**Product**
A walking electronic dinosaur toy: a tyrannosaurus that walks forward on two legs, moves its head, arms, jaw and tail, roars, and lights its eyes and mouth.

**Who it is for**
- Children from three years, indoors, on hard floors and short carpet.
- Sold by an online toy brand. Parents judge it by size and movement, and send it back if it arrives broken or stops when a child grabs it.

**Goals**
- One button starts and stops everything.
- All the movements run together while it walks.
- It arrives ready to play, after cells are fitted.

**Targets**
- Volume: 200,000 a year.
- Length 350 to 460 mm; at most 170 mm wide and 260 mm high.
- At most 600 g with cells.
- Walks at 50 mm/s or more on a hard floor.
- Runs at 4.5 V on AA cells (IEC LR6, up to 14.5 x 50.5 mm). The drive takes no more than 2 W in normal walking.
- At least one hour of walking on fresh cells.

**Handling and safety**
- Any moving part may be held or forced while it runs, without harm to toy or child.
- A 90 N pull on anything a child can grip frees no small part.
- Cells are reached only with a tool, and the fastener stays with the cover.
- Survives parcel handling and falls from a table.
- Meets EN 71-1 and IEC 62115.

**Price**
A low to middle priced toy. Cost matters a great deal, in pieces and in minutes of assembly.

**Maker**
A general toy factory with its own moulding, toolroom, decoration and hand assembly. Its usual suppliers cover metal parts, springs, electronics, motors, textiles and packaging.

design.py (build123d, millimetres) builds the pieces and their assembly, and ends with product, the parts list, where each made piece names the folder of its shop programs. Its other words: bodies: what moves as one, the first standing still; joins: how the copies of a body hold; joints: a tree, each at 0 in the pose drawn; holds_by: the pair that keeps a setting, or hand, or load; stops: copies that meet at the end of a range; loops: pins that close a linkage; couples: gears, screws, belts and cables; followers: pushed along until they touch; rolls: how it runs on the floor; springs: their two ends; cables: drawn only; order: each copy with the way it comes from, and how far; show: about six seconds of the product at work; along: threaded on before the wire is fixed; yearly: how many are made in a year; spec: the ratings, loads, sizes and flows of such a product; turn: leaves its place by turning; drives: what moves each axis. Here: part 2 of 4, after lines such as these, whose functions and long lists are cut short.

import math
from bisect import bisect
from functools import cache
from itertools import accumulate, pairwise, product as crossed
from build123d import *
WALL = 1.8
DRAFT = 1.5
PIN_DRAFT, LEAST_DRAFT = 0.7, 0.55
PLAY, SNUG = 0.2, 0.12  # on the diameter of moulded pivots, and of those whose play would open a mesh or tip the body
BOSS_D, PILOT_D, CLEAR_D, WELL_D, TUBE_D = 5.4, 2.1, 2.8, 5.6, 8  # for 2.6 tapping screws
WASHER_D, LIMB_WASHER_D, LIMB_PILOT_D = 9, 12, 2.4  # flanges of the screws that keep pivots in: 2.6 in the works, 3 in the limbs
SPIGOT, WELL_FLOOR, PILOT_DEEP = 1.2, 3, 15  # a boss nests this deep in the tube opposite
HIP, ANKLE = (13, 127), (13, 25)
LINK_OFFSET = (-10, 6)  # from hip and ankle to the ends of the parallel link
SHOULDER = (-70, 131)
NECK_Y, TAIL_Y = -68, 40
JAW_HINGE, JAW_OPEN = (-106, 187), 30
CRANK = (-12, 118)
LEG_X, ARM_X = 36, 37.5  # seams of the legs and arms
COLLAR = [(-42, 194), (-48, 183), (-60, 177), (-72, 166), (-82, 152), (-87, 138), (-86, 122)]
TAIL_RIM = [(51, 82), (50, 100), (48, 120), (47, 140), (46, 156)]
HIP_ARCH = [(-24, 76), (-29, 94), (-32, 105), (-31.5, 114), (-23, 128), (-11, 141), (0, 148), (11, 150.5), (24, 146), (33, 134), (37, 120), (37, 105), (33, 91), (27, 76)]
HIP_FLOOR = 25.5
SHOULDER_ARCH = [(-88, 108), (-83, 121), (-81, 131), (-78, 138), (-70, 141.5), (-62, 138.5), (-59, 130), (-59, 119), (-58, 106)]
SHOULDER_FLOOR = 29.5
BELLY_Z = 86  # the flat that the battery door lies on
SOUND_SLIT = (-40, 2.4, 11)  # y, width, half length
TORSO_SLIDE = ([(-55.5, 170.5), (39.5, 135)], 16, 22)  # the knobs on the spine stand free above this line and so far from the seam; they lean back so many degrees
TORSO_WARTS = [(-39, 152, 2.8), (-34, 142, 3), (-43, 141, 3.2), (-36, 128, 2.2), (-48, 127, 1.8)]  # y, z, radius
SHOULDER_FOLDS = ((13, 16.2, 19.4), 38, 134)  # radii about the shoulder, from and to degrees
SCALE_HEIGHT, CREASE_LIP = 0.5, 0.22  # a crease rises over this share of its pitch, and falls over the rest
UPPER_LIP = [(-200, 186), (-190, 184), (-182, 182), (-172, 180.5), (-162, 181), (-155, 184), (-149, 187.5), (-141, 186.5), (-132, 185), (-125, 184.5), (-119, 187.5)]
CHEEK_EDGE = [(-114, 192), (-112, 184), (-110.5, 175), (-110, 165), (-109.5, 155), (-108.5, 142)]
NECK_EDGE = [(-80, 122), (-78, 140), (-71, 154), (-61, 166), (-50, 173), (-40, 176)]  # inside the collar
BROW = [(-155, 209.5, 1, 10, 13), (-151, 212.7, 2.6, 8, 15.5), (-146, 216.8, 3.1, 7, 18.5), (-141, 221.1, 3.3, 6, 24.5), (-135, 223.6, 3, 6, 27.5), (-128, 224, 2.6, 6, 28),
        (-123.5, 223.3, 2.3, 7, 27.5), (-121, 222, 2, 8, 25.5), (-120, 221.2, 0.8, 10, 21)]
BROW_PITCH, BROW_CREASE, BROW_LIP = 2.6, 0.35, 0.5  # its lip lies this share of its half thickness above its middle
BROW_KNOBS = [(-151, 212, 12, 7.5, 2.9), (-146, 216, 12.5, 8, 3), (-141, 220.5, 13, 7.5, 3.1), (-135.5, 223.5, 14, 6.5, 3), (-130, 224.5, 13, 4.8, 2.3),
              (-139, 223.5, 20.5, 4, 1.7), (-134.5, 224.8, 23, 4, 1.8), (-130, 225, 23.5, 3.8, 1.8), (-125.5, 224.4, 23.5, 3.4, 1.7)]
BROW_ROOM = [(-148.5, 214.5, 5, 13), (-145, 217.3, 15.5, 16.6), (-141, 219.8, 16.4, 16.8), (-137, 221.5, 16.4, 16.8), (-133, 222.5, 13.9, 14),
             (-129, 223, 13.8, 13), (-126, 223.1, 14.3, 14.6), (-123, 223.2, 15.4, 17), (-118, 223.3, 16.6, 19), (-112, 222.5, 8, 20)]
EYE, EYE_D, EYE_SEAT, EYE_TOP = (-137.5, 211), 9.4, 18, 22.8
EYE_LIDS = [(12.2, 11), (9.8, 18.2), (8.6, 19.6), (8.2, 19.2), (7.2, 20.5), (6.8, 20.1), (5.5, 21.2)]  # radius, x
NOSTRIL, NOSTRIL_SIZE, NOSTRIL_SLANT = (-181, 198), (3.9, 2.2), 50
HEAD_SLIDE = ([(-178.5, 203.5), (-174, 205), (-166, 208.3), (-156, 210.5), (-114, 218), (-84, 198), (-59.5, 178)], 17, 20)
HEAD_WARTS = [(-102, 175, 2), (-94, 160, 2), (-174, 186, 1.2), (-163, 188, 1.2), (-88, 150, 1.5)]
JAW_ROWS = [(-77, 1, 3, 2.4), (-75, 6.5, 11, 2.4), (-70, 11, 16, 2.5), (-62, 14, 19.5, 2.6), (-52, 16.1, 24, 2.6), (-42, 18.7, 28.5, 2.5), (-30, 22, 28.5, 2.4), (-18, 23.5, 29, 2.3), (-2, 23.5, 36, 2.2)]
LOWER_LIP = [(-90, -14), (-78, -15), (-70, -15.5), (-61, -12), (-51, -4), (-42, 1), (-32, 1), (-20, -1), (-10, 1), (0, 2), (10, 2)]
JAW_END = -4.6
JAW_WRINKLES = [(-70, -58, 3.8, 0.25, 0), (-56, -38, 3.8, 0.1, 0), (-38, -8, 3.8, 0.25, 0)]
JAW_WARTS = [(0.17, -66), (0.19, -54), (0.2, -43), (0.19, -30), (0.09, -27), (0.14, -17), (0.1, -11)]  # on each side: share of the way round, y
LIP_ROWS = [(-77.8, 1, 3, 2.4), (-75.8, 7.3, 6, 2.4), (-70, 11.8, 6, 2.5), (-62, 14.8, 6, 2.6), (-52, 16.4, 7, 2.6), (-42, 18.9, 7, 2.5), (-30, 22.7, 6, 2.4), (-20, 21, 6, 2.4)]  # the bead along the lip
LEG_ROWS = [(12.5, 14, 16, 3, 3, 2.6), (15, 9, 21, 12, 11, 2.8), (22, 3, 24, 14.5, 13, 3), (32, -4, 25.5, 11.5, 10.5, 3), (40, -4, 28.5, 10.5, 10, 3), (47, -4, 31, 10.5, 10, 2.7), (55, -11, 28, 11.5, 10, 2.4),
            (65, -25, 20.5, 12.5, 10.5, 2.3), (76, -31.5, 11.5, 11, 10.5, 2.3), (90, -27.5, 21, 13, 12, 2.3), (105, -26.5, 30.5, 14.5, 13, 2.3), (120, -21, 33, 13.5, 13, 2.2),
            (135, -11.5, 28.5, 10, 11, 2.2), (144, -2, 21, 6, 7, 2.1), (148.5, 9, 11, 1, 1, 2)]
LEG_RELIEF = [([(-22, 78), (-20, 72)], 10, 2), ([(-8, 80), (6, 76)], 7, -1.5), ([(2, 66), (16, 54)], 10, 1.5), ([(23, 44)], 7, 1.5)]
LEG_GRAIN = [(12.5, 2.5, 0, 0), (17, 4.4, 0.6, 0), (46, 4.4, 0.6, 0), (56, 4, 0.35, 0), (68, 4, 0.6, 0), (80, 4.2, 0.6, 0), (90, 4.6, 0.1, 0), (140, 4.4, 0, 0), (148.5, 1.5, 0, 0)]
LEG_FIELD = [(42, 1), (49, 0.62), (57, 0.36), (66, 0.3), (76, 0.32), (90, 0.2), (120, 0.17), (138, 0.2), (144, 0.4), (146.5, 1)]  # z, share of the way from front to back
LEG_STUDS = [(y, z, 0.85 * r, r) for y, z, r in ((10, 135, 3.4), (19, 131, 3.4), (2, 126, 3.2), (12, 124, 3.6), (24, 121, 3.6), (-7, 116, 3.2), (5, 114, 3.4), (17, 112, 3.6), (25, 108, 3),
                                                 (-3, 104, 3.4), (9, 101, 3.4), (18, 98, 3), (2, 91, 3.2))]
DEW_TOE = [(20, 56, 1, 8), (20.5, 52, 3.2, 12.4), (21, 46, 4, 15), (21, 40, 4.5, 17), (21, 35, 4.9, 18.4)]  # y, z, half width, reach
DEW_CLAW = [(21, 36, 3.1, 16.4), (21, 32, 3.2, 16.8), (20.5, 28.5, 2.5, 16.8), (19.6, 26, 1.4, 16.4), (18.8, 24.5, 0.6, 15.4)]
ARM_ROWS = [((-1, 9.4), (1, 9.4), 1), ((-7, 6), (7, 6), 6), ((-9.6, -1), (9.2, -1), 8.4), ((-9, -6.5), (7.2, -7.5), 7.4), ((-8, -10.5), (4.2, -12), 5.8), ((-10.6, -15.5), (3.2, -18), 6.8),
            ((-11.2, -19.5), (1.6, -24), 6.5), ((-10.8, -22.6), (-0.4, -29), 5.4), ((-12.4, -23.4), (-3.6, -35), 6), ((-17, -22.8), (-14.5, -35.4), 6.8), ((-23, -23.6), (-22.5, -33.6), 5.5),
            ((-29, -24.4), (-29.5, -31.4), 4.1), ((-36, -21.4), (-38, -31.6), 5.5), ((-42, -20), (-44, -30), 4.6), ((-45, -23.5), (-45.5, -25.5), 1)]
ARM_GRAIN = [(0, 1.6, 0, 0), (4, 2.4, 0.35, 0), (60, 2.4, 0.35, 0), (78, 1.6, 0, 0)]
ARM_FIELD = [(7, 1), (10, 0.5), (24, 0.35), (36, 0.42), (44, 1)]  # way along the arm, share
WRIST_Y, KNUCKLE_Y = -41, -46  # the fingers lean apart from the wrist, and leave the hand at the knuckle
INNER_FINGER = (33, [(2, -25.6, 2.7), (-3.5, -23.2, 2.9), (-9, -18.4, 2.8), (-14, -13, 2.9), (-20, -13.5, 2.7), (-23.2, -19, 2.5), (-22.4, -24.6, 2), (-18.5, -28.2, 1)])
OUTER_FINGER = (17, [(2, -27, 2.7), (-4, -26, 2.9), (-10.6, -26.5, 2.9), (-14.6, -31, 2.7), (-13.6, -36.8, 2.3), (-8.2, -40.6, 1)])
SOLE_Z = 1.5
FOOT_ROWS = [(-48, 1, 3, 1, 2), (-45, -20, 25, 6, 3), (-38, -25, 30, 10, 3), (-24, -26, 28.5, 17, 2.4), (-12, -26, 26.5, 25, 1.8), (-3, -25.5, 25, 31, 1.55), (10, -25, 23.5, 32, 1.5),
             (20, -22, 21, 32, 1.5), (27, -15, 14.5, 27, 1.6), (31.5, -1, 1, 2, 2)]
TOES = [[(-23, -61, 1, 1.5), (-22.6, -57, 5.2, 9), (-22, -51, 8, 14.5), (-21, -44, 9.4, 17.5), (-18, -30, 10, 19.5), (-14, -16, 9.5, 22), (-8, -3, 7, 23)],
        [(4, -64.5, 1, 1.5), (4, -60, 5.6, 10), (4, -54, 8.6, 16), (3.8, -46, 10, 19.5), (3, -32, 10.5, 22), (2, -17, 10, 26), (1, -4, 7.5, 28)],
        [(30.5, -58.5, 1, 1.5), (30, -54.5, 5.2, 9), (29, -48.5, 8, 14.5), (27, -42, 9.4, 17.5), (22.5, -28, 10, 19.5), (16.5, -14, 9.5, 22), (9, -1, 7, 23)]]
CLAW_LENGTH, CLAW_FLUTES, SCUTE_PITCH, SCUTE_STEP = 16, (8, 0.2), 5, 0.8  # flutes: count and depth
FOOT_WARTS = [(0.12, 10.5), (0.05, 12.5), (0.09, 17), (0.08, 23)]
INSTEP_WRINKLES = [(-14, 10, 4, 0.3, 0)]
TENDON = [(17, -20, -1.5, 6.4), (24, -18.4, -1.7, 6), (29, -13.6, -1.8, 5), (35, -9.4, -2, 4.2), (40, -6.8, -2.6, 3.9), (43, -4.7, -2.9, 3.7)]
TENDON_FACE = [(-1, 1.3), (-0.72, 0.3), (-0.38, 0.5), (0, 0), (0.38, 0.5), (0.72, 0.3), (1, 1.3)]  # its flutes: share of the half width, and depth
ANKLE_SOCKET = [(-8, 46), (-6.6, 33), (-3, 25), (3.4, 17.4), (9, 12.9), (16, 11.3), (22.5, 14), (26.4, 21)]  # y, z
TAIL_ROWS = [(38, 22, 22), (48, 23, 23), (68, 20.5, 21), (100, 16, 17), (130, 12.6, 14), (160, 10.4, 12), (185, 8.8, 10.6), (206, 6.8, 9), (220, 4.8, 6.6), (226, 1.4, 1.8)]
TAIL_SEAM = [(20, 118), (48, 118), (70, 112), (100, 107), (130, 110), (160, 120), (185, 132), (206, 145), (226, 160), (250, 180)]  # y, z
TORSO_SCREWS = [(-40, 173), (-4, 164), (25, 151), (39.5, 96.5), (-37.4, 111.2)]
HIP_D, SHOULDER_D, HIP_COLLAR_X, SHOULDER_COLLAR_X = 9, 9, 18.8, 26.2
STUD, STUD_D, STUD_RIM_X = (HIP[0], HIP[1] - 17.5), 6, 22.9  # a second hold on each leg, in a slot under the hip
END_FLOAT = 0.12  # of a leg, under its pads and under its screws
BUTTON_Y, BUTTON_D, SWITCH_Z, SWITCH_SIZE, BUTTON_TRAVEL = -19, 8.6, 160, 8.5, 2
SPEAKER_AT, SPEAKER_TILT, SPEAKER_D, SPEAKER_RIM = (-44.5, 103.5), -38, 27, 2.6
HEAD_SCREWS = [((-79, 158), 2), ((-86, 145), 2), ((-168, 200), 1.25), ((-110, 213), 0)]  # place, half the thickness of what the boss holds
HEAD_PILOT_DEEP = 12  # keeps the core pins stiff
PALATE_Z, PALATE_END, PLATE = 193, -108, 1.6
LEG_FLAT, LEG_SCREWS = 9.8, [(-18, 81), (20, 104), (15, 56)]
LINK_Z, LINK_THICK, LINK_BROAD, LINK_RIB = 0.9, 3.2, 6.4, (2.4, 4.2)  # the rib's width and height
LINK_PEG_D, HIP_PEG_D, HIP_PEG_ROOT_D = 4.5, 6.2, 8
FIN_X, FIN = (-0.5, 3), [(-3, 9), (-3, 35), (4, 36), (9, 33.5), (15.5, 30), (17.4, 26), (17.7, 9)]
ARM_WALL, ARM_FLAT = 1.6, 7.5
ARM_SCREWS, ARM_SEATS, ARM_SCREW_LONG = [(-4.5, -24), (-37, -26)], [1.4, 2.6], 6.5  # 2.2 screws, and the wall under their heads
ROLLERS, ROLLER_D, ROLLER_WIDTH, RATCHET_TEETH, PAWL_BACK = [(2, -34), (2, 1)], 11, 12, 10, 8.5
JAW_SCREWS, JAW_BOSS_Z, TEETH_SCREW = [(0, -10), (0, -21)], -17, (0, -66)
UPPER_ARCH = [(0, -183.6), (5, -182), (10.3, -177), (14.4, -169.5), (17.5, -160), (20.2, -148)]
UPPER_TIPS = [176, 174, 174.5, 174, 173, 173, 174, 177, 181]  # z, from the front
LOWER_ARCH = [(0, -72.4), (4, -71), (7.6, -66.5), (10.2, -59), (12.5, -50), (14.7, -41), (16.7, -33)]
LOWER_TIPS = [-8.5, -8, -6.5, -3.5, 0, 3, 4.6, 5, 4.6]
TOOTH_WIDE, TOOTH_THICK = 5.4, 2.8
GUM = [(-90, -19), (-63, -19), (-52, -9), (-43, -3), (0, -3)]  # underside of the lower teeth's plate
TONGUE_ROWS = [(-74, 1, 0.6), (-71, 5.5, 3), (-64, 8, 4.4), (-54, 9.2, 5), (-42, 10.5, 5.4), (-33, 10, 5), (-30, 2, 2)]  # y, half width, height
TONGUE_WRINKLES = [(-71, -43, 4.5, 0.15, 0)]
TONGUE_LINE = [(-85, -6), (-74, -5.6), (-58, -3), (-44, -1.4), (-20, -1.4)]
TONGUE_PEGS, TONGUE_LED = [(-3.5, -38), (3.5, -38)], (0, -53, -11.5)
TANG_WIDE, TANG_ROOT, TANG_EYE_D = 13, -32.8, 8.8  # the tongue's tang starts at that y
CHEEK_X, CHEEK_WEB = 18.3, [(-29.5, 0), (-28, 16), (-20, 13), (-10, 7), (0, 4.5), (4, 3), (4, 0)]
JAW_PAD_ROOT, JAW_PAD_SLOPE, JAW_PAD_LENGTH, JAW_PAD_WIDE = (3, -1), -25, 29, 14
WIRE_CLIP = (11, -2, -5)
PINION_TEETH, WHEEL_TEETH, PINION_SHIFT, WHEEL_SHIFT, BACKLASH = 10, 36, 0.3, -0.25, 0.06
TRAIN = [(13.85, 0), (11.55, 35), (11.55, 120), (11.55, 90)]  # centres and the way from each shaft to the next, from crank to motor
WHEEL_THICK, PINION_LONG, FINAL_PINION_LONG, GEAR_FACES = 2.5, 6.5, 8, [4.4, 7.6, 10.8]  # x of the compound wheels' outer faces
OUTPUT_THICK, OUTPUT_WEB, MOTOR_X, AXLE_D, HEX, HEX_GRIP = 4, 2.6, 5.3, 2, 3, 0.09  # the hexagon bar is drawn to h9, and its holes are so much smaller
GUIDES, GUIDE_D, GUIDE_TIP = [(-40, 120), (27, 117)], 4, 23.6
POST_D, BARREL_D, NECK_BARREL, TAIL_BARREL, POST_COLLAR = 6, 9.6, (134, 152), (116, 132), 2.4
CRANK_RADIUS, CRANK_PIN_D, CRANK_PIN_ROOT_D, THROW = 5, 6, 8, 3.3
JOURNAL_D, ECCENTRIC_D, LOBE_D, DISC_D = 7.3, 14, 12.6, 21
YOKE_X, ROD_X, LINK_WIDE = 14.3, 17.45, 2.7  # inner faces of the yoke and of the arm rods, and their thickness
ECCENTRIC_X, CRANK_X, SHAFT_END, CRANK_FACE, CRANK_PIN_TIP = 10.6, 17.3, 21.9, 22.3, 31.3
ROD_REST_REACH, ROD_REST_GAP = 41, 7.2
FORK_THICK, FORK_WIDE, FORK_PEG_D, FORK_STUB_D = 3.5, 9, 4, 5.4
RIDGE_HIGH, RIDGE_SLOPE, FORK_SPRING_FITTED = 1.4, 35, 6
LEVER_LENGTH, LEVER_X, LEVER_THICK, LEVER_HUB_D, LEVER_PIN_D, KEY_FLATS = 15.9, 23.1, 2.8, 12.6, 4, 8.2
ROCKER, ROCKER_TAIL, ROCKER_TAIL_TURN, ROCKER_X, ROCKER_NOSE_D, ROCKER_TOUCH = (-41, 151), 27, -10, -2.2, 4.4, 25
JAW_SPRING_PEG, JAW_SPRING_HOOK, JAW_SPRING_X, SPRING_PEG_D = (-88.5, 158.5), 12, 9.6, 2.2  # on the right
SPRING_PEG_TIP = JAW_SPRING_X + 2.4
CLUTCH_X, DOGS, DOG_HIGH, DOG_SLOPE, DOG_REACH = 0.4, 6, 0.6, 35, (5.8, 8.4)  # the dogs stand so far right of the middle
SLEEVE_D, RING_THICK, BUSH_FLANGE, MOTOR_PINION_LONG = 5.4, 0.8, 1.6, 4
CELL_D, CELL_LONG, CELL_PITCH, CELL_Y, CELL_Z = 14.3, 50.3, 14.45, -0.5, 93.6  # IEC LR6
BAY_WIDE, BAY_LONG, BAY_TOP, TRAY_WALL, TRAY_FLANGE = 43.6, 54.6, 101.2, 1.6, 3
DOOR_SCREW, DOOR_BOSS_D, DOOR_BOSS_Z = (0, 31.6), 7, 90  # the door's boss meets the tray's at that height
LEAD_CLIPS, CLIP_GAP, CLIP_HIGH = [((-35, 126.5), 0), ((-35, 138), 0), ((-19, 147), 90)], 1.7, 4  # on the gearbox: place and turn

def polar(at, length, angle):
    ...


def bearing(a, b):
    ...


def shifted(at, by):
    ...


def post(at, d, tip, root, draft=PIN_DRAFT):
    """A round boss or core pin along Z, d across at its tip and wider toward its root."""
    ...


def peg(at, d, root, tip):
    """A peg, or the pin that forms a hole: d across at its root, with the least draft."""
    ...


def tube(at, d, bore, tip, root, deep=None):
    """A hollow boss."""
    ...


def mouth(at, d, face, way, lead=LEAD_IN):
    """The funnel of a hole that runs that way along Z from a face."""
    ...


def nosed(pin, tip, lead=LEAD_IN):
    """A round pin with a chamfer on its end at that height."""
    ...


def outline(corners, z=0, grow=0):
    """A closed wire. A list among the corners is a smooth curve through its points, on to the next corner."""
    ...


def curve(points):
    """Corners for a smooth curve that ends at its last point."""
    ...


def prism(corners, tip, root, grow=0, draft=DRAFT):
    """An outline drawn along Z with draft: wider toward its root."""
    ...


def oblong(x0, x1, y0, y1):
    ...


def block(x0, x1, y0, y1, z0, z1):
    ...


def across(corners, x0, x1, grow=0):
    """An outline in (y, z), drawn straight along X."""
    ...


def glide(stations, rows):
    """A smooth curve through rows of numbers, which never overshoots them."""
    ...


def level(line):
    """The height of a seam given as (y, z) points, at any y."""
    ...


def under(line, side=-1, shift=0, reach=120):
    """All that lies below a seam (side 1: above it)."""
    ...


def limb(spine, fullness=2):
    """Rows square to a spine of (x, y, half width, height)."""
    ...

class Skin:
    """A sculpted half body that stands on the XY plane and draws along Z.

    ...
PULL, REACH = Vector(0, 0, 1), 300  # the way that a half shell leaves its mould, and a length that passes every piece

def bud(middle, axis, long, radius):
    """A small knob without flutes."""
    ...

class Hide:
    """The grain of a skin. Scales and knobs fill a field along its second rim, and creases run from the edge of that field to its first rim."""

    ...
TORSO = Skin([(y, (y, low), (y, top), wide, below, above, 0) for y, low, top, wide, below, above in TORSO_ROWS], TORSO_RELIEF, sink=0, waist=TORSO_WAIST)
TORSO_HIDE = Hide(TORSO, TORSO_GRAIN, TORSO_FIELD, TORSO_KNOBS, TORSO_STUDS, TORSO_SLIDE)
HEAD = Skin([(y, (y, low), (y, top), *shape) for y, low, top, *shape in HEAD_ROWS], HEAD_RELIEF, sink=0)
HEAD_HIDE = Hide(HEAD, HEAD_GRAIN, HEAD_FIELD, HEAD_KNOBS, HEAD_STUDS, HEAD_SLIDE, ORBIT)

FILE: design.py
JAW = Skin([(y, (-half, y), (half, y), deep, full, full, 0) for y, half, deep, full in JAW_ROWS], wrinkles=JAW_WRINKLES, seam=LOWER_LIP, side=-1)
LEG = {"outer": Skin([(z, (a, z), (b, z), thick, full, full, 0) for z, a, b, thick, _, full in LEG_ROWS], LEG_RELIEF, sink=0),
       "inner": Skin([(z, (a, z), (b, z), thick, full + 0.2, full + 0.2, 0) for z, a, b, _, thick, full in LEG_ROWS], sink=0)}
LEG_HIDE = {"outer": Hide(LEG["outer"], LEG_GRAIN, LEG_FIELD, studs=LEG_STUDS), "inner": Hide(LEG["inner"], LEG_GRAIN)}
ARM_STATIONS = [0, *accumulate(math.dist(shifted(p[0], p[1]), shifted(q[0], q[1])) / 2 for p, q in pairwise(ARM_ROWS))]
ARM = Skin([(s, a, b, thick, 2.2, 2.2, 0) for s, (a, b, thick) in zip(ARM_STATIONS, ARM_ROWS)], sink=0)
ARM_HIDE = {"outer": Hide(ARM, ARM_GRAIN, ARM_FIELD), "inner": Hide(ARM, ARM_GRAIN)}
INSTEP = Skin([(y, (a, y), (b, y), high, full, full, 0) for y, a, b, high, full in FOOT_ROWS], wrinkles=INSTEP_WRINKLES)
TOE = [Skin(limb(spine, 2.4), flutes=CLAW_FLUTES) for spine in TOES]
TAIL = {side: Skin([(y, (-half, y), (half, y), high, 2, 2, 0) for y, half, high in TAIL_ROWS], seam=TAIL_SEAM, side=side) for side in (1, -1)}


# ================================================================ where the mechanism stands
def elbow(a, reach_a, b, reach_b):
    """The point at two reaches from a and b, on the left of the way from a to b."""
    apart = math.dist(a, b)
    return polar(a, reach_a, bearing(a, b) + math.degrees(math.acos((reach_a ** 2 + apart ** 2 - reach_b ** 2) / (2 * reach_a * apart))))


def turned(p, angle, about=(0, 0)):
    return polar(about, math.dist(about, p), bearing(about, p) + angle)


SHAFTS, GEAR_TURNS = [CRANK], [0]  # crank, three gear axles, motor; each gear turned so that its pinion meshes with the wheel before
for centres, turn in TRAIN:
    SHAFTS.append(polar(SHAFTS[-1], centres, turn))
    GEAR_TURNS.append(turn + 180 - (180 - (turn - GEAR_TURNS[-1]) * WHEEL_TEETH) / PINION_TEETH)
AXLES, MOTOR = SHAFTS[1:4], SHAFTS[4]

SIDES = LEFT, RIGHT = 1, -1
CRANK_TURN = {LEFT: 0, RIGHT: 180}
CRANK_PIN = {side: polar(CRANK, CRANK_RADIUS, CRANK_TURN[side]) for side in SIDES}
SLOT_TURN = sum(bearing(HIP, pin) for pin in CRANK_PIN.values()) / 2
LEG_TURN = {side: bearing(HIP, CRANK_PIN[side]) - SLOT_TURN for side in SIDES}
LEG_SWING = math.degrees(math.asin(CRANK_RADIUS / math.dist(HIP, CRANK)))
STRIDE = 4 * math.dist(HIP, ANKLE) * math.sin(math.radians(LEG_SWING))  # a step of each foot to a turn of the crank
ANKLE_AT = {side: turned(ANKLE, LEG_TURN[side], HIP) for side in SIDES}
LINK_TOP, LINK_FOOT = shifted(HIP, LINK_OFFSET), shifted(ANKLE, LINK_OFFSET)
LOBE = {side: polar(CRANK, THROW, CRANK_TURN[side]) for side in SIDES}
ARM_ROD = math.sqrt(math.dist(CRANK, SHOULDER) ** 2 - LEVER_LENGTH ** 2)
LEVER_PIN = {side: elbow(SHOULDER, LEVER_LENGTH, LOBE[side], ARM_ROD) for side in SIDES}
LEVER_TURN = {side: bearing(SHOULDER, LEVER_PIN[side]) for side in SIDES}
ROD_TURN = bearing(CRANK, elbow(SHOULDER, LEVER_LENGTH, CRANK, ARM_ROD))
ROD_REST = polar(CRANK, ROD_REST_REACH, ROD_TURN)
ECCENTRIC_TURN = {LEFT: 90, RIGHT: -90}
ECCENTRIC = {side: polar(CRANK, THROW, ECCENTRIC_TURN[side]) for side in SIDES}
BARRELS = [(NECK_Y, *NECK_BARREL), (TAIL_Y, *TAIL_BARREL)]
FORKS = [(y, low - 0.3 - POST_COLLAR - 0.15) for y, low, _ in BARRELS]  # y, top face
FORK_STUB = FORK_THICK + FORK_SPRING_FITTED
FORK_X = YOKE_X + LINK_WIDE / 2
ROCKER_PIN = polar(ROCKER, ROCKER_TAIL, ROCKER_TAIL_TURN)


def on_pad(along, above):
    """A place on the jaw carrier's pad, with the jaw shut."""
    return polar(polar(JAW_PAD_ROOT, along, JAW_PAD_SLOPE), above, JAW_PAD_SLOPE + 90)


def opened(p):
    return shifted(JAW_HINGE, turned(p, JAW_OPEN))


ROCKER_NOSE = opened(on_pad(ROCKER_TOUCH, -ROCKER_NOSE_D / 2))
JAW_HOOK = opened(on_pad(JAW_SPRING_HOOK, 1))
JAW_SPRING_FITTED = math.dist(JAW_SPRING_PEG, JAW_HOOK) - SPRING_PEG_D
PINIONS_LONG = [FINAL_PINION_LONG, PINION_LONG, PINION_LONG]
BORE_WAIST = -(WHEEL_THICK + PINION_LONG) / 2  # where the two pins meet that form a compound gear's bore
RING_X = CLUTCH_X + OUTPUT_THICK

CLUTCH_SPRING_FITTED = ECCENTRIC_X - RING_X - RING_THICK
TRAY_FRONT, TRAY_BACK, TRAY_TOP = CELL_Y - BAY_LONG / 2 - TRAY_WALL, CELL_Y + BAY_LONG / 2 + TRAY_WALL, BAY_TOP + 1.4
FOOT_Z = SOLE_Z + ANKLE_AT[LEFT][1] - ANKLE[1]
AXLE_Z = ROLLER_D / 2 - FOOT_Z


# ================================================================ shells
# Each is a body or form (its solid outside) less a room (its hollow, round the bosses and ribs). Trims and windows are its openings.
def hollowed(form, room, seam=None, side=1):
    with BuildPart() as shell:
        add(form)
        add(room, mode=Mode.SUBTRACT)
        add(under(seam, -side) if seam else block(-300, 300, -300, 300, -20, 0), mode=Mode.SUBTRACT)
    return shell.part


def trimmed(solid, z=0):
    return solid.split(Plane.XY.offset(z))


def core_side(room, bosses=()):
    """A room round its bosses, and all that lies behind its seam."""
    with BuildPart() as core:
        add([block(-REACH, REACH, -REACH, REACH, -40, 0), room])
        if bosses:
            add(bosses, mode=Mode.SUBTRACT)
    return core.part


def seam_face(faces):
    """The largest flat face on the seam."""
    return max((face for face in faces.filter_by(GeomType.PLANE) if abs(face.vertices()[0].Z) < 0.001), key=lambda face: face.area)


def walled(body, room, bosses=(), cuts=()):
    """The wall between a body and a room that lies within it, with a rim on the seam, and the openings cut through it."""
    outside, inside = body.faces(), core_side(room, bosses).faces()
    floor, parting = seam_face(outside), seam_face(inside)
    faces = [floor.make_holes(parting.inner_wires()), *(face for face in outside if face != floor), *(face for face in inside if face.bounding_box(optimal=False).diagonal < REACH)]
    with BuildPart() as shell:
        add(Solid(Shell(faces)).cut(*cuts), clean=False)
    return shell.part


def other_hand(part, plane=Plane.XY):
    with BuildPart() as mirrored:
        add(part.mirror(plane), clean=False)
    return mirrored.part


def slot(at, turn, long, wide):
    """Corners of a round-ended slot, long between its centres."""
    ends = [polar(at, way * long / 2, turn) for way in (1, -1)]
    return [corner for end, start in zip(ends, (turn - 90, turn + 90)) for corner in curve([polar(end, wide / 2, start + 30 * k) for k in range(7)])]


def screw_bosses(screws, deep=PILOT_DEEP):
    """The bosses that screws bite into. One that carries a piece has two ribs as a shoulder for it."""
    bosses = []
    for at, held in screws:
        with BuildPart() as boss:
            add(nosed(post(at, BOSS_D, -held - SPIGOT, 45, LEAST_DRAFT), -held - SPIGOT, 0.4))
            if held:
                add(prism(oblong(at[0] - 0.6, at[0] + 0.6, at[1] - 3.7, at[1] + 3.7), held, 45, draft=LEAST_DRAFT))
            add(peg(at, PILOT_D, -held - SPIGOT - 0.1, deep - held), mode=Mode.SUBTRACT)
        bosses.append(boss.part)
    return bosses


def screw_tubes(screws):
    """The tubes that the bosses nest in."""
    return [post(at, TUBE_D, held, 45) - post(at, BOSS_D + 0.2, held + SPIGOT, -1) - mouth(at, BOSS_D + 0.2, held, 1, 0.3) for at, held in screws]


def screw_wells(screws):
    return [post(at, WELL_D, held + WELL_FLOOR, 45) + post(at, CLEAR_D, held + 0.5, held + 4, 0) for at, held in screws]


# ---------------------------------------------------------------- torso
TORSO_BOSSES = [(at, 0) for at in TORSO_SCREWS]
STUD_SLOT = (shifted(STUD, (0, 0.15)), 0, 2 * math.dist(HIP, STUD) * math.sin(math.radians(LEG_SWING + 1)))
LINK_X = LEG_X - LINK_Z - LINK_THICK


@cache
def torso_body():
    radii, start, end = SHOULDER_FOLDS
    lip = (TRAY_FRONT - 0.8, 80.8)
    with BuildPart() as body:
        add(TORSO_HIDE.solid(22), clean=False)
        add([post(SHOULDER, LEVER_HUB_D + 3.6, SHOULDER_FLOOR + 2, 15), post(LINK_TOP, HIP_PEG_ROOT_D + 2, LEG_X + 3, HIP_FLOOR - 1),
             prism([lip, (lip[0], 88), (lip[0] - 4, 88), polar(lip, 4.2, 180 - TORSO_SLIDE[2])], 8, 0),  # holds the door's tongue
             *(TORSO.wart(*wart) for wart in TORSO_WARTS), *(TORSO.fold([polar(SHOULDER, r, turn) for turn in range(start, end + 1, 12)], 1.5) for r in radii)])
    return body.part


@cache
def torso_trims():
    """The mouths for neck and tail, the recesses for the limbs and the door, and the holes in those."""
    link_peg = post(LINK_TOP, HIP_PEG_ROOT_D, LINK_X - 0.3, HIP_FLOOR - 1) + nosed(peg(LINK_TOP, HIP_PEG_D, LINK_X - 1, LEG_X + 1.5), LEG_X + 1.5, 1.6)
    with BuildPart() as hip:
        add(prism(curve(HIP_ARCH), HIP_FLOOR, 50))
        add(link_peg, mode=Mode.SUBTRACT)
        add([post(HIP, HIP_D - 0.05, HIP_COLLAR_X - 0.8, 28, LEAST_DRAFT), prism(slot(*STUD_SLOT, STUD_D + 0.6), STUD_RIM_X - 0.8, 28, draft=LEAST_DRAFT),
             post(CRANK, 2 * CRANK_RADIUS + CRANK_PIN_ROOT_D + 0.8, 22, 28), mouth(HIP, HIP_D + 0.1, HIP_FLOOR, -1, 0.3)])
    with BuildPart() as shoulder:
        add(prism(curve(SHOULDER_ARCH), SHOULDER_FLOOR, 50))
        add([post(SHOULDER, SHOULDER_D + 0.1, 23, 32, LEAST_DRAFT), mouth(SHOULDER, SHOULDER_D + 0.2, SHOULDER_FLOOR, -1, 0.3)])
    return [prism([*curve(COLLAR), (-110, 122), (-110, 194)], -2, 50), prism([*curve(TAIL_RIM), (70, 156), (70, 82)], -2, 50), hip.part, shoulder.part,
            prism(oblong(TRAY_FRONT - 0.6, 60, 60, BELLY_Z), -2, 50, draft=0.6)]


def speaker_frame():
    """A socket that takes the speaker's rim."""
    tip = 8
    chord = math.sqrt(SPEAKER_D ** 2 / 4 - tip ** 2) + 0.15
    corners = [shifted(SPEAKER_AT, turned(p, SPEAKER_TILT)) for p in oblong(-chord, chord, -0.3, SPEAKER_RIM + 0.3)]
    return prism(corners, tip, 40, 1.1, 0.5) - prism(corners, 41, tip - 1, -0.3, 0.5)


def switch_frame():
    """A socket for the switch, with a stop for its side."""
    half = SWITCH_SIZE / 2
    corners = oblong(BUTTON_Y - half, BUTTON_Y + half, SWITCH_Z, SWITCH_Z + SWITCH_SIZE)
    stop = prism(oblong(BUTTON_Y - half - 0.5, BUTTON_Y + half + 0.5, SWITCH_Z + half - 0.55, SWITCH_Z + half + 0.55), half + 0.1, 36, draft=0.5)
    return prism(corners, 2, 36, 1.15, 0.5) - prism(corners, 37, 1, -0.23, 0.5) + stop


def crank_seat():
    """A cup round the crank's disc. It takes a forced leg's load off the crankshaft, and keeps the crank on."""
    rim = ROD_X + LINK_WIDE + 0.45
    return post(CRANK, DISC_D + 3.2, rim, HIP_FLOOR) - peg(CRANK, DISC_D + 0.6, rim - 0.1, CRANK_FACE + 0.4) - mouth(CRANK, DISC_D + 0.6, rim, 1, 0.4)


def boss_tie():
    """It joins the lowest front boss to the wall of the hip's recess."""
    y, z = TORSO_SCREWS[-1]
    return prism(oblong(y + PILOT_D, y + BOSS_D, z - 2.3, z + 2.3), HIP_FLOOR - WALL + 0.4, 40, draft=LEAST_DRAFT)


def tray_grooves():
    """A channel at each end takes the tray's flange."""
    grooves = []
    for end, way in ((TRAY_FRONT, -1), (TRAY_BACK, 1)):
        near, far = end + way * 0.5, end + way * (TRAY_FLANGE + 0.3)
        low, high, rib = BAY_TOP - 0.15, TRAY_TOP + 0.15, 1.2
        grooves.append(prism([(near, low), (far, low), (far, high), (near, high), (near, high + rib), (far + way * rib, high + rib), (far + way * rib, low - rib), (near, low - rib)], 15, 36, draft=0.5))
    return grooves


@cache
def torso_room():
    with BuildPart() as room:
        add(TORSO.room(3, 25))
        add([*TORSO_HIDE.knob_rooms(), post(SHOULDER, LEVER_HUB_D + 0.8, SHOULDER_COLLAR_X, 10)])
        add([prism(curve(HIP_ARCH), HIP_FLOOR - WALL, 50, WALL), prism(curve(SHOULDER_ARCH), SHOULDER_FLOOR - WALL, 50, WALL),
             post(HIP, HIP_D + 4, HIP_COLLAR_X, 26), post(SHOULDER, LEVER_HUB_D - 0.2, SHOULDER_COLLAR_X, 34), prism(slot(*STUD_SLOT, LIMB_WASHER_D), STUD_RIM_X, 26)], mode=Mode.SUBTRACT)
        add([post(LINK_TOP, 4, LINK_X - 2, HIP_FLOOR - 3),
             block(TRAY_FRONT - TRAY_FLANGE - 0.8, TRAY_FRONT + 1, BAY_TOP - 0.7, TRAY_TOP + 0.7, 20, HIP_FLOOR - WALL - 0.05)])  # clears the tray's flange
        add([*(tube(at, 7.4, GUIDE_D + 0.05, YOKE_X + LINK_WIDE + 0.25, 40) - mouth(at, GUIDE_D + 0.05, YOKE_X + LINK_WIDE + 0.25, 1) for at in GUIDES),
             speaker_frame(), switch_frame(), *tray_grooves(), crank_seat(), boss_tie()], mode=Mode.SUBTRACT)
    return room.part


@cache
def torso_windows():
    """What opens the room to the outside: the battery bay, the button's hole and the slit for the sound."""
    y, wide, half = SOUND_SLIT
    with BuildPart() as bay:
        add(prism(oblong(TRAY_FRONT - 0.2, TRAY_BACK + 0.2, 76, TRAY_TOP + 0.1), HIP_FLOOR - WALL + 0.1, -1.3, draft=0.5))
        add([prism(oblong(TRAY_BACK - 1, DOOR_SCREW[1] + DOOR_BOSS_D / 2 + 0.4, 80, 91), DOOR_BOSS_D / 2 + 0.5, -1.25),
             prism(oblong(TRAY_FRONT - 3, TRAY_FRONT + 1, BELLY_Z - 1.7, BELLY_Z + 0.1), 6, -1.1, draft=0.5)])
    return [bay.part, Solid.make_cylinder(BUTTON_D / 2 + 0.25, 14, Plane((BUTTON_Y, SWITCH_Z + 11, 0), x_dir=(0, 0, -1), z_dir=(0, 1, 0))), prism(oblong(y - wide / 2, y + wide / 2, 84, 96), half, -1.2)]


def make_torso_left():
    return walled(torso_body(), torso_room(), screw_bosses(TORSO_BOSSES), torso_trims() + torso_windows())


def make_torso_right():
    return other_hand(walled(torso_body(), torso_room(), screw_tubes(TORSO_BOSSES), torso_trims() + torso_windows() + screw_wells(TORSO_BOSSES)))


# ---------------------------------------------------------------- head
def oval(plane, size, high, share):
    return plane.offset(high) * Wire.make_ellipse(size[0] * share, size[1] * share)


def nostril():
    """Its raised rim."""
    root, way = HEAD.spot(NOSTRIL)
    slant = Vector(*polar((0, 0), 1, NOSTRIL_SLANT))
    plane = Plane(root - way * 0.35, x_dir=slant - way * slant.dot(way), z_dir=way)
    size = NOSTRIL_SIZE
    lip = oval(plane, (size[0] + 1, size[1] + 1), 0.9, 1)
    foot = oval(plane, (size[0] + 2.6, size[1] + 3.4), -1, 1).moved(Pos(0, 0, -0.6))
    return Solid.make_loft([foot, lip]), Solid.make_loft([oval(plane, (size[0] - 1.4, size[1] - 1.4), -0.2, 1), oval(plane, (size[0] + 1.6, size[1] + 1.6), 2.4, 1)])


BROW_STATIONS = [0, *accumulate(math.dist(a[:2], b[:2]) for a, b in pairwise(BROW))]
BROW_ROW = glide(BROW_STATIONS, BROW)


def brow_place(s, share, swell=0):
    """A place on the brow's side, that share of its half thickness above its middle."""
    y, z, half, *_ = BROW_ROW(s)
    return polar((y, z), share * half + swell, bearing(BROW_ROW(max(s - 3, 0)), BROW_ROW(min(s + 3, BROW_STATIONS[-1]))) + 90)


def brow():
    """A creased hood that arches over the eye and ends in a horn, with knobs on its crest and its lip."""
    long, up = BROW_STATIONS[-1], Vector(*polar((0, 0), 1, 90 - HEAD_SLIDE[2]))

    def ring(s, swell):
        inner, outer = BROW_ROW(s)[3:]
        shape = [(0.42, -1.45), (0.6, -0.8), (0.82, -0.35), (1, BROW_LIP), (0.82, 0.9), (0.5, 1), (0.15, 0.6), (0, -1.9)]  # share of the way across, and of the half thickness
        points = [(*brow_place(s, share, swell * (share > 0)), inner + way * (outer - inner)) for way, share in shape]
        return Wire([Edge.make_spline(points, periodic=True, parameters=list(range(len(shape) + 1)))])
    count = int((long - 5) / BROW_PITCH)
    rings = [ring(k * BROW_PITCH + step, swell) for k in range(count) for step, swell in ((0, 0), ((1 - CREASE_LIP) * BROW_PITCH, BROW_CREASE))]
    with BuildPart() as hood:
        add(Solid.make_loft(rings + [ring(long - back, 0) for back in (5, 3.5, 2, 1, 0)], ruled=True))
        add([bud(Vector(y, z, x), up, high, radius) for y, z, x, high, radius in BROW_KNOBS])
    return hood.part


@cache
def head_body():
    with BuildPart() as lids:
        with BuildSketch(Plane((*EYE, 0), x_dir=(0, 1, 0), z_dir=(1, 0, 0))):
            Polygon((0, EYE_LIDS[0][1]), *EYE_LIDS, (0, EYE_LIDS[-1][1]), align=None)
        revolve(axis=Axis((*EYE, 0), (0, 0, 1)))
    with BuildPart() as body:
        add(HEAD_HIDE.solid(22), clean=False)
        add([brow(), lids.part, nostril()[0], *(HEAD.wart(*wart) for wart in HEAD_WARTS)])
    return body.part


@cache
def head_trims():
    """The mouth, the neck's end, the eye's bore and the nostril's pit."""
    return [prism([UPPER_LIP, *curve(CHEEK_EDGE), (-200, 142)], -2, 40, draft=0.8), prism([*curve(NECK_EDGE), (-40, 122)], -2, 40, draft=0.8),
            post(EYE, EYE_D + 0.06, EYE_SEAT - 1, EYE_TOP, LEAST_DRAFT), nostril()[1]]


@cache
def head_room():
    with BuildPart() as room:
        add(HEAD.room(2.5, 29))
        add([*HEAD_HIDE.knob_rooms(), post(EYE, EYE_D + 2.4, EYE_SEAT, 5),
             Solid.make_loft([Wire.make_polygon([(y, top, -1), (y, top - 0.5, reach), (y, top - 8, lower), (y, top - 12, -1)]) for y, top, reach, lower in BROW_ROOM], ruled=True)])
        add([tube(JAW_HINGE, 8, 4.05 + PLAY, CHEEK_X + 0.4, 32) - mouth(JAW_HINGE, 4.05 + PLAY, CHEEK_X + 0.4, 1, 1),
             post(JAW_SPRING_PEG, 2.4, SPRING_PEG_TIP + 0.15, 30),  # keeps the jaw spring's loop on its peg
             *(prism(oblong(y - 2, y + 2, PALATE_Z + PLATE + 0.15, PALATE_Z + PLATE + 1.35), 3, 30, draft=0.5) for y in (-176, -150, PALATE_END - 4)),
             prism(oblong(-144.5, PALATE_END - 8, PALATE_Z, PALATE_Z + 1.2), CHEEK_X + 0.5, 32, draft=0.5)], mode=Mode.SUBTRACT)  # carries the palate on, outside the jaw's web
    return room.part


def make_head_left():
    return walled(head_body(), head_room(), screw_bosses(HEAD_SCREWS, HEAD_PILOT_DEEP), head_trims())


def make_head_right():
    return other_hand(walled(head_body(), head_room(), screw_tubes(HEAD_SCREWS), head_trims() + screw_wells(HEAD_SCREWS)))


def make_eye():
    """A lens that goes in from behind, with a socket for a 3 mm LED."""
    r, high = EYE_D / 2, EYE_TOP - EYE_SEAT
    with BuildPart() as eye:
        with BuildSketch(Plane.XZ):
            with BuildLine():
                Polyline((0, 3.3), (1.53, 3.3), (1.53, -1), (r + 0.9, -1), (r + 0.9, 0), (r, 0), (r, 2.3))
                RadiusArc((r, 2.3), (0, high), -(r ** 2 + (high - 2.3) ** 2) / (2 * (high - 2.3)))
                Line((0, high), (0, 3.3))
            make_face()
        revolve(axis=Axis.Z)
    return eye.part


def tooth_row(arch, tips, root, lip):
    """Both sides of a row of teeth along a half arch; root and lip give their heights at any y."""
    path, teeth = outline(horseshoe(arch, 0)).edges().filter_by(GeomType.BSPLINE)[0], []
    for k, tip in enumerate(tips):
        share = 0.5 + (k + 0.5) / len(tips) / 2
        (x, y, _), turn = path @ share, bearing((0, 0), tuple(path % share))
        wide, base = min(TOOTH_WIDE, path.length / 2 / len(tips) - 0.75), lip(y)
        levels = [(root(y), 1.1), (base, 1), (base + 0.55 * (tip - base), 0.86), (base + 0.87 * (tip - base), 0.55), (tip, 0.22)]
        tooth = Solid.make_loft([oval(Plane((x, y, 0), x_dir=(*polar((0, 0), 1, turn), 0)), (wide / 2, TOOTH_THICK / 2), z, share) for z, share in levels], ruled=True)
        teeth += [tooth, tooth.mirror(Plane.YZ)]
    return teeth


def horseshoe(arch, back):
    return [*curve([(-x, y) for x, y in arch[:0:-1]] + arch), (arch[-1][0], back), (-arch[-1][0], back)]


def make_upper_teeth():
    """The teeth, and the palate, which shuts the skull off as far back as the jaw's hinge. A lug hangs it on the snout's screw boss."""
    (lug_y, lug_z), held = HEAD_SCREWS[2]
    lip = level(UPPER_LIP)
    with BuildPart() as teeth:
        add(prism(horseshoe(UPPER_ARCH, -146), 178, PALATE_Z + PLATE, 0.55, 1))
        add([prism(horseshoe(UPPER_ARCH, -140), PALATE_Z, 177, -0.9, 1), under(UPPER_LIP, -1, 0.6, 200)], mode=Mode.SUBTRACT)  # a gum joins the teeth behind the lip
        add(block(2.1 - CHEEK_X, CHEEK_X - 2.1, -147, PALATE_END, PALATE_Z, PALATE_Z + PLATE))
        add(tooth_row(UPPER_ARCH, UPPER_TIPS, lambda y: PALATE_Z + PLATE, lip))
        add(prism(oblong(0.2 - held, held - 0.2, lug_y - 4.6, lug_y + 4.6), lug_z + 4.6, PALATE_Z + 0.5, draft=0.6))
        add(lug_hole(), mode=Mode.SUBTRACT)
    return teeth.part


def lug_hole():
    return Solid.make_cylinder(BOSS_D / 2 + 0.15, 100, Plane((-3, *HEAD_SCREWS[2][0]), z_dir=(1, 0, 0)))


# ---------------------------------------------------------------- jaw
@cache
def jaw_form():
    with BuildPart() as form:
        add(JAW.solid(1, 21))
        add(Skin([(y, (-half, y), (half, y), deep, full, full, 0) for y, half, deep, full in LIP_ROWS], seam=[(y, z + 0.1) for y, z in LOWER_LIP], side=-1).solid(2, 25))
        add(JAW.pimples(JAW_WARTS))
        add(across([(JAW_END, 8), (JAW_END - 0.8, -45), (20, -45), (20, 8)], -40, 40), mode=Mode.SUBTRACT)
    return form.part


@cache
def jaw_room():
    gum = level(GUM)
    with BuildPart() as room:
        add(JAW.room())
        add([tube(at, BOSS_D, PILOT_D, JAW_BOSS_Z, -45) for at in JAW_SCREWS], mode=Mode.SUBTRACT)
        add([tube(TEETH_SCREW, BOSS_D, PILOT_D, gum(TEETH_SCREW[1]), -45), post((0, -33), 3.2, gum(-33), -45)], mode=Mode.SUBTRACT)
    return room.part


def make_jaw():
    return hollowed(jaw_form(), jaw_room(), LOWER_LIP, -1)


def make_lower_teeth():
    gum, lip = level(GUM), level(LOWER_LIP)
    x, y, z = TONGUE_LED
    with BuildPart() as teeth:
        add(prism(horseshoe(LOWER_ARCH, -30.5), 5, -25, 1.7, 0))
        add([under(GUM), under(GUM, 1, PLATE)], mode=Mode.SUBTRACT)
        add([tooth - under(GUM, -1, 0.5) for tooth in tooth_row(LOWER_ARCH, LOWER_TIPS, lambda y: gum(y) - 2.5, lambda y: lip(y) + 0.5)])
        add(post((x, y), 6, z + 4, z - 0.5))
        add([post((x, y), 3.05, z - 1, z + 6, 0), post((x, y), 4.2, z, z - 4), post(TEETH_SCREW, CLEAR_D, -25, 0, 0)], mode=Mode.SUBTRACT)
        add([post(at, 2.5, -6, 0, 0) for at in TONGUE_PEGS], mode=Mode.SUBTRACT)
        add(prism(oblong(-TANG_WIDE / 2, TANG_WIDE / 2, TANG_ROOT, 0), gum(TANG_ROOT) - 1, 0, PLAY), mode=Mode.SUBTRACT)  # a notch for the tongue's tang
    return teeth.part


TONGUE = Skin([(y, (-half, y), (half, y), high, 2.3, 2.3, 0) for y, half, high in TONGUE_ROWS], [([(0, -66), (0, -36)], 2.6, -1.6)], TONGUE_WRINKLES, TONGUE_LINE)


def tongue_form():
    return TONGUE.solid(1.1, 21)


def tongue_room():
    return Skin([(y, (1.5 - half, y), (half - 1.5, y), high - 2, 2.3, 2.3, 0) for y, half, high in TONGUE_ROWS[1:-1]], seam=[(y, z - 0.2) for y, z in TONGUE_LINE]).solid(3, 13)


def tongue_pegs():
    return [post(at, 2.4, -3.6, 2.2, 0) for at in TONGUE_PEGS]


def tongue_tang():
    """It runs under the floor of the mouth. Its eye goes round the jaw carrier's front screw tube, so the tongue cannot be pulled out."""
    eye, top = JAW_SCREWS[1], GUM[-1][1] + WALL
    with BuildPart() as tang:
        with BuildSketch(Plane.XY.offset(top)), Locations(eye):
            Rectangle(TANG_WIDE, eye[1] - TANG_ROOT, align=(Align.CENTER, Align.MAX))
            Circle(TANG_WIDE / 2)
        extrude(amount=-WALL, taper=DRAFT)
        add(post(eye, TANG_EYE_D, top + 0.1, top - WALL - 0.1), mode=Mode.SUBTRACT)
    return tang.part


def make_tongue():
    with BuildPart() as tongue:
        add(hollowed(tongue_form(), tongue_room(), TONGUE_LINE))
        add(tongue_pegs())
        add(tongue_tang())
    return tongue.part


def make_jaw_carrier():
    """The floor of the mouth, with the webs in its corners, the hinge pegs and the pad that the rocker lifts."""
    front, back = CHEEK_WEB[0][0], CHEEK_WEB[-1][0]
    hook = on_pad(JAW_SPRING_HOOK, 1)
    with BuildPart() as carrier:
        add(block(-CHEEK_X, CHEEK_X, front, back, -1, 1))
        for side in SIDES:
            add(prism(oblong(side * (CHEEK_X - 1.45), side * (CHEEK_X - 0.2), front - 1, back + 1), 17, 0, draft=0.6) & across(CHEEK_WEB, -30, 30))
            add(Plane((side * (CHEEK_X - 1.5), 0, 0), x_dir=(0, 0, 1), z_dir=(side, 0, 0)) * nosed(Solid.make_cylinder(2, 7.5), 7.5, 1.2))
        add(across([on_pad(0, 0), on_pad(JAW_PAD_LENGTH, 0), on_pad(JAW_PAD_LENGTH, 0.2), shifted(on_pad(JAW_PAD_LENGTH, 0), (0, 2.2)), (JAW_PAD_ROOT[0], 1.2), (0, 1), (0, -1)], -JAW_PAD_WIDE / 2, JAW_PAD_WIDE / 2))
        add(across([(-5, 0), (2, 3.6), on_pad(JAW_PAD_LENGTH - 3, 1.6), on_pad(2, 1)], -0.7, 0.7))
        add(Solid.make_cylinder(SPRING_PEG_D / 2, 6.2, Plane((1 - JAW_PAD_WIDE / 2, *hook), x_dir=(0, 0, 1), z_dir=(-1, 0, 0))))
        barb = [on_pad(JAW_SPRING_HOOK - 1.3, 1), on_pad(JAW_SPRING_HOOK + 1.6, 1), shifted(hook, (1.3, 2.2)), shifted(hook, (-0.6, 2.6))]
        add(across(barb, -SPRING_PEG_TIP, 1 - SPRING_PEG_TIP))  # keeps the spring's loop on its peg
        x, y, z = WIRE_CLIP
        add([prism(oblong(x + way * (CLIP_GAP / 2 + 0.1), x + way * (CLIP_GAP / 2 + 1.3), y - 0.8, y + 0.8), z - 2, 0, draft=0.6) for way in SIDES])  # grips the tongue's two leads
        add([post(at, TUBE_D, JAW_BOSS_Z, 0) for at in JAW_SCREWS])
        add([post(at, WELL_D, JAW_BOSS_Z + 1.8, 2) + post(at, CLEAR_D, JAW_BOSS_Z - 1, JAW_BOSS_Z + 3, 0) for at in JAW_SCREWS], mode=Mode.SUBTRACT)
    return carrier.part


# ---------------------------------------------------------------- legs
LEG_BOSSES = [(at, 0) for at in LEG_SCREWS]
CRANK_SLOT = (polar(HIP, math.dist(HIP, CRANK), SLOT_TURN), SLOT_TURN, 2 * CRANK_RADIUS + 0.4)
LEG_PAD = LEG_X - HIP_FLOOR - END_FLOAT
LEG_PIVOTS = [(HIP, HIP_D, LEG_X - HIP_COLLAR_X + END_FLOAT), (STUD, STUD_D, LEG_X - STUD_RIM_X + END_FLOAT)]  # place, diameter, end

@cache
def leg_body(half):
    with BuildPart() as body:
        add(LEG_HIDE[half].solid(14), clean=False)
        if half == "inner":
            toe, claw = (Skin(limb(spine, 2.4), sink=-2) for spine in (DEW_TOE, DEW_CLAW))
            add([toe.ringed(0, toe.last, LEG_GRAIN[1][1], 0.3, 11), claw.solid(1.5, 11), prism(slot(*CRANK_SLOT, CRANK_PIN_D + 2.8), LEG_FLAT + 1, 2)])
            add(block(-50, 50, 68, 160, LEG_FLAT, 30), mode=Mode.SUBTRACT)
            add([pad for at, d, end in LEG_PIVOTS for pad in (post(at, d + 4, LEG_PAD, LEG_FLAT - 1), nosed(peg(at, d, LEG_FLAT - 1, end), end, 0.3))])  # each stands on a thrust pad
    return body.part


def leg_trims(half):
    """The pivots' pilot holes, and the slots for the crank's pin and the link's peg.."""
    return [] if half == "outer" else [*(peg(at, LIMB_PILOT_D, end + 0.1, end - 11) for at, _, end in LEG_PIVOTS), prism(slot(*CRANK_SLOT, CRANK_PIN_D + 0.05), 3, 14, draft=LEAST_DRAFT),
                                       prism(slot(LINK_TOP, bearing(HIP, LINK_TOP) + 90, 4.6, HIP_PEG_ROOT_D + 0.7), 4, 14), *screw_wells(LEG_BOSSES)]


def ankle_boss(half):
    return post(ANKLE, 6, 0.3 - FIN_X[0] if half == "inner" else FIN_X[1] + 0.3, 16) - post(ANKLE, 3.04, 8.2, 0, LEAST_DRAFT)


@cache
def leg_room(half):
    link_y = LINK_TOP[0]
    with BuildPart() as room:
        add(LEG[half].room(2.5, 19))
        if half == "inner":
            add(block(-50, 50, 66, 160, LEG_FLAT - WALL, 30), mode=Mode.SUBTRACT)
            add(Skin(limb([(y, z + 1.5 * (z < 36), wide - 2, reach - 2.4) for y, z, wide, reach in DEW_TOE[1:]], 2.4)).solid(2, 11).moved(Pos(0, 0, -0.2)))
            add([*(post(at, 6.4, 4.6, 12) for at, _, _ in LEG_PIVOTS), prism(slot(*CRANK_SLOT, CRANK_PIN_D + 2.6), 4.4, 12), ankle_boss(half),
                 prism(oblong(HIP[0] - 0.6, HIP[0] + 0.6, STUD[1] - 12, HIP[1] + 13), 5, 12, draft=LEAST_DRAFT),
                 *(post((link_y, z), 2.6, LINK_Z + LINK_THICK + 0.3, 20) for z in (50, 85))], mode=Mode.SUBTRACT)
        else:  # two posts astride the link's rib hold its eye where the torso's peg finds it
            add([ankle_boss(half), *(post((link_y + 0.2 + way * 4, 119), 2.6, 0.1, 20) for way in SIDES)], mode=Mode.SUBTRACT)
    return room.part


def fin_slot():
    """The foot's fin and its strap work in it, round the ankle's boss."""
    return prism(oblong(-12, 20, 6, 46), 4.9, -1.3) - post(ANKLE, 6.6, -2, 16)


def leg_bosses(half):
    return screw_bosses(LEG_BOSSES) if half == "outer" else screw_tubes(LEG_BOSSES)


@cache
def leg_half(half):
    return walled(leg_body(half), leg_room(half), leg_bosses(half), [fin_slot(), *leg_trims(half)])


def make_left_leg_outer():
    return leg_half("outer")


def make_left_leg_inner():
    return other_hand(leg_half("inner"))


def make_right_leg_outer():
    return other_hand(leg_half("outer"))


def make_right_leg_inner():
    return leg_half("inner")


def make_ankle_link():
    """From a peg on the torso to the foot's fin: a T-section strut that keeps the sole level and the body upright.."""
    long, (wide, high) = math.dist(HIP, ANKLE), LINK_RIB
    with BuildPart() as link:
        with BuildSketch():
            Rectangle(long, LINK_BROAD, align=(Align.MIN, Align.CENTER))
            Circle(HIP_PEG_D / 2 + 2)
            with Locations((long, 0)):
                Circle(LINK_PEG_D / 2 + 1.4)
            Circle((HIP_PEG_D + SNUG - 0.04) / 2, mode=Mode.SUBTRACT)
        extrude(amount=-LINK_THICK)
        add(mouth((0, 0), HIP_PEG_D + SNUG, -LINK_THICK, 1), mode=Mode.SUBTRACT)
        with BuildSketch(Plane.XZ, mode=Mode.PRIVATE) as rib:
            Polygon((5, -1), (5, 0), (11, high), (long - 20, high), (long - 10, 0), (long - 10, -1), align=None)
        add(extrude(rib.sketch, wide, both=True, mode=Mode.PRIVATE) & prism(oblong(0, long, -wide / 2, wide / 2), high + 1, -1, draft=LEAST_DRAFT))
        add(nosed(post((long, 0), LINK_PEG_D, LINK_Z + FIN_X[1], 0, 0), LINK_Z + FIN_X[1], 0.4))
    return link.part


# ---------------------------------------------------------------- arms
def leaned(lean):
    """It tips a finger's middle plane about the wrist, and leaves its thickness square to the seam."""
    return Matrix([[math.cos(math.radians(lean)), 0, 0, WRIST_Y], [0, 1, 0, 0], [-math.sin(math.radians(lean)), 0, 1, 0]])


def finger(lean, spine, pitch=2.6):
    """A hooked finger with ringed skin and a smooth claw."""
    path = Edge.make_spline([(x, y) for x, y, _ in spine])
    along = [0, *accumulate(math.dist(a[:2], b[:2]) for a, b in pairwise(spine))]
    radius, count = glide(along, [[r] for _, _, r in spine]), 2 * round(along[-1] / pitch)
    rings = []
    for k in range(count + 1):
        s = along[-1] * k / count
        groove = 0.25 * (k % 2) * (s < along[-2])
        rings.append(Wire.make_circle(radius(s)[0] - groove, Plane(path @ (k / count), x_dir=(0, 0, 1), z_dir=path % (k / count))))
    return Solid.make_loft(rings, ruled=True).transform_geometry(leaned(lean))


def knuckle(lean, spine):
    """It carries the finger's root down to the seam."""
    path, lean_in = Edge.make_spline([(x, y) for x, y, _ in spine]), math.cos(math.radians(lean))
    rims = [[path @ (k / 40) + (path % (k / 40)).cross(PULL) * way * (spine[1][2] + 0.05) for k in range(15, -1, -1)] for way in SIDES]
    rims = [level([(WRIST_Y + p.X * lean_in, p.Y) for p in rim]) for rim in rims]
    corners = [(y, rim(y)) for rim, way in zip(rims, SIDES) for y in [KNUCKLE_Y + 2 * k for k in range(3)][::way]]
    return prism(corners, 8, -0.7, draft=PIN_DRAFT).split(Plane((WRIST_Y, 0, 0.3), z_dir=PULL.rotate(Axis.Y, lean)), Keep.BOTTOM)


FINGERS = {"outer": OUTER_FINGER, "inner": INNER_FINGER}


def keyed(play=0, squeeze=0):
    """The outline of the shoulder's key: the journal with two shallow flats."""
    with BuildSketch() as key:
        Circle(SHOULDER_D / 2 - 0.1 + play)
        Rectangle(10, KEY_FLATS - squeeze, mode=Mode.INTERSECT)
    return key.sketch


@cache
def arm_form(half):
    with BuildPart() as form:
        add(ARM_HIDE[half].solid(10))
        add([finger(*FINGERS[half]), knuckle(*FINGERS[half])])
        if half == "inner":
            add(block(-20, 20, -20, 20, ARM_FLAT, 20), mode=Mode.SUBTRACT)
            add(peg((0, 0), SHOULDER_D, 6.3, ARM_X - LEVER_X - LEVER_THICK))
            extrude(Pos(0, 0, ARM_X - LEVER_X - LEVER_THICK) * Rot(0, 0, LEVER_TURN[LEFT]) * keyed(), LEVER_THICK + END_FLOAT)
            add(peg((0, 0), LIMB_PILOT_D, ARM_X - LEVER_X + 0.2, 3), mode=Mode.SUBTRACT)
            add([post(at, 4.6, seat, 12) + post(at, 2.4, -1, 3, 0) for at, seat in zip(ARM_SCREWS, ARM_SEATS)], mode=Mode.SUBTRACT)
    return form.part


@cache
def arm_room(half):
    with BuildPart() as room:
        add(ARM.solid(2, 13, ARM_WALL - 0.5, ARM.last - 12, ARM_WALL))
        if half == "inner":
            add([block(-20, 20, -20, 20, ARM_FLAT - ARM_WALL, 20), post((0, 0), 6.4, 4, 12), post(ARM_SCREWS[0], 7, -2, 12)], mode=Mode.SUBTRACT)
        else:
            add(post(ARM_SCREWS[0], 4.6, -2, 12), mode=Mode.SUBTRACT)
    return room.part


def arm_pilots():
    return [peg(at, 1.78, -1.5, ARM_SCREW_LONG - seat + 0.5) for at, seat in zip(ARM_SCREWS, ARM_SEATS)]


@cache
def arm_half(half):
    with BuildPart() as arm:
        add(arm_form(half))
        add([arm_room(half), *(arm_pilots() if half == "outer" else [])], mode=Mode.SUBTRACT)
        add(block(KNUCKLE_Y - 0.5, 30, -50, 30, -10, 0), mode=Mode.SUBTRACT)
    return arm.part


def make_left_arm_outer():
    return arm_half("outer")


def make_left_arm_inner():
    return other_hand(arm_half("inner"))


def make_right_arm_outer():
    return other_hand(arm_half("outer"))


def make_right_arm_inner():
    return arm_half("inner")


# ---------------------------------------------------------------- feet
def above_sole(points):
    return [(y, z - SOLE_Z) for y, z in points]


def ankle_socket(grow=0):
    """The hollow that the leg swings in; the heel ends in a land behind it."""
    (_, top), *_, (_, heel) = points = above_sole(ANKLE_SOCKET)
    return across([*curve(points), (40, heel - 1), (40, top)], -40, 40, grow)


def fin_holes():
    return [Solid.make_cylinder(d / 2, 100, Plane((FIN_X[0] - 1, y, z - SOLE_Z), z_dir=(1, 0, 0))) for (y, z), d in ((ANKLE, 3.1), (LINK_FOOT, LINK_PEG_D + SNUG))]


def tendon():
    """A fluted strap that flares into the instep."""
    return Solid.make_loft([outline([*((share * half, front + deep * half / 4) for share, deep in TENDON_FACE), *((way * (3 + half / 6), back) for way in SIDES)], z - SOLE_Z) for z, front, back, half in TENDON], ruled=True)


@cache
def foot_form():
    with BuildPart() as form:
        add(trimmed(INSTEP.solid(1.2, 21), -0.3))
        add([*INSTEP.pimples(FOOT_WARTS, 1.4), *(part for toe in TOE for part in (toe.solid(1.8, 41, end=CLAW_LENGTH + 1), toe.ringed(CLAW_LENGTH, toe.last, SCUTE_PITCH, SCUTE_STEP)))])
        add([ankle_socket(), block(-100, 100, -100, 100, -20, 0)], mode=Mode.SUBTRACT)
        add([tendon(), prism(oblong(FIN_X[0] + 0.1, FIN_X[1] - 0.1, -4, 20), 36, 6, draft=0.5) & across(above_sole(FIN), -10, 10)])
        add(fin_holes(), mode=Mode.SUBTRACT)
    return form.part


@cache
def foot_hollow(wall):
    with BuildPart() as room:
        for skin in (INSTEP, *TOE):
            add(trimmed(skin.room(3, 17, wall), -0.6))
    return room.part


def cheeks(tip, root):
    """A rib at each end of a roller's and its pawl's axle."""
    near = ROLLER_WIDTH / 2 + 0.2
    return [prism(oblong(x + way * near, x + way * (near + 2.8), y - 2.6, y + PAWL_BACK + 2.6), tip, root, draft=0.5) for x, y in ROLLERS for way in SIDES]
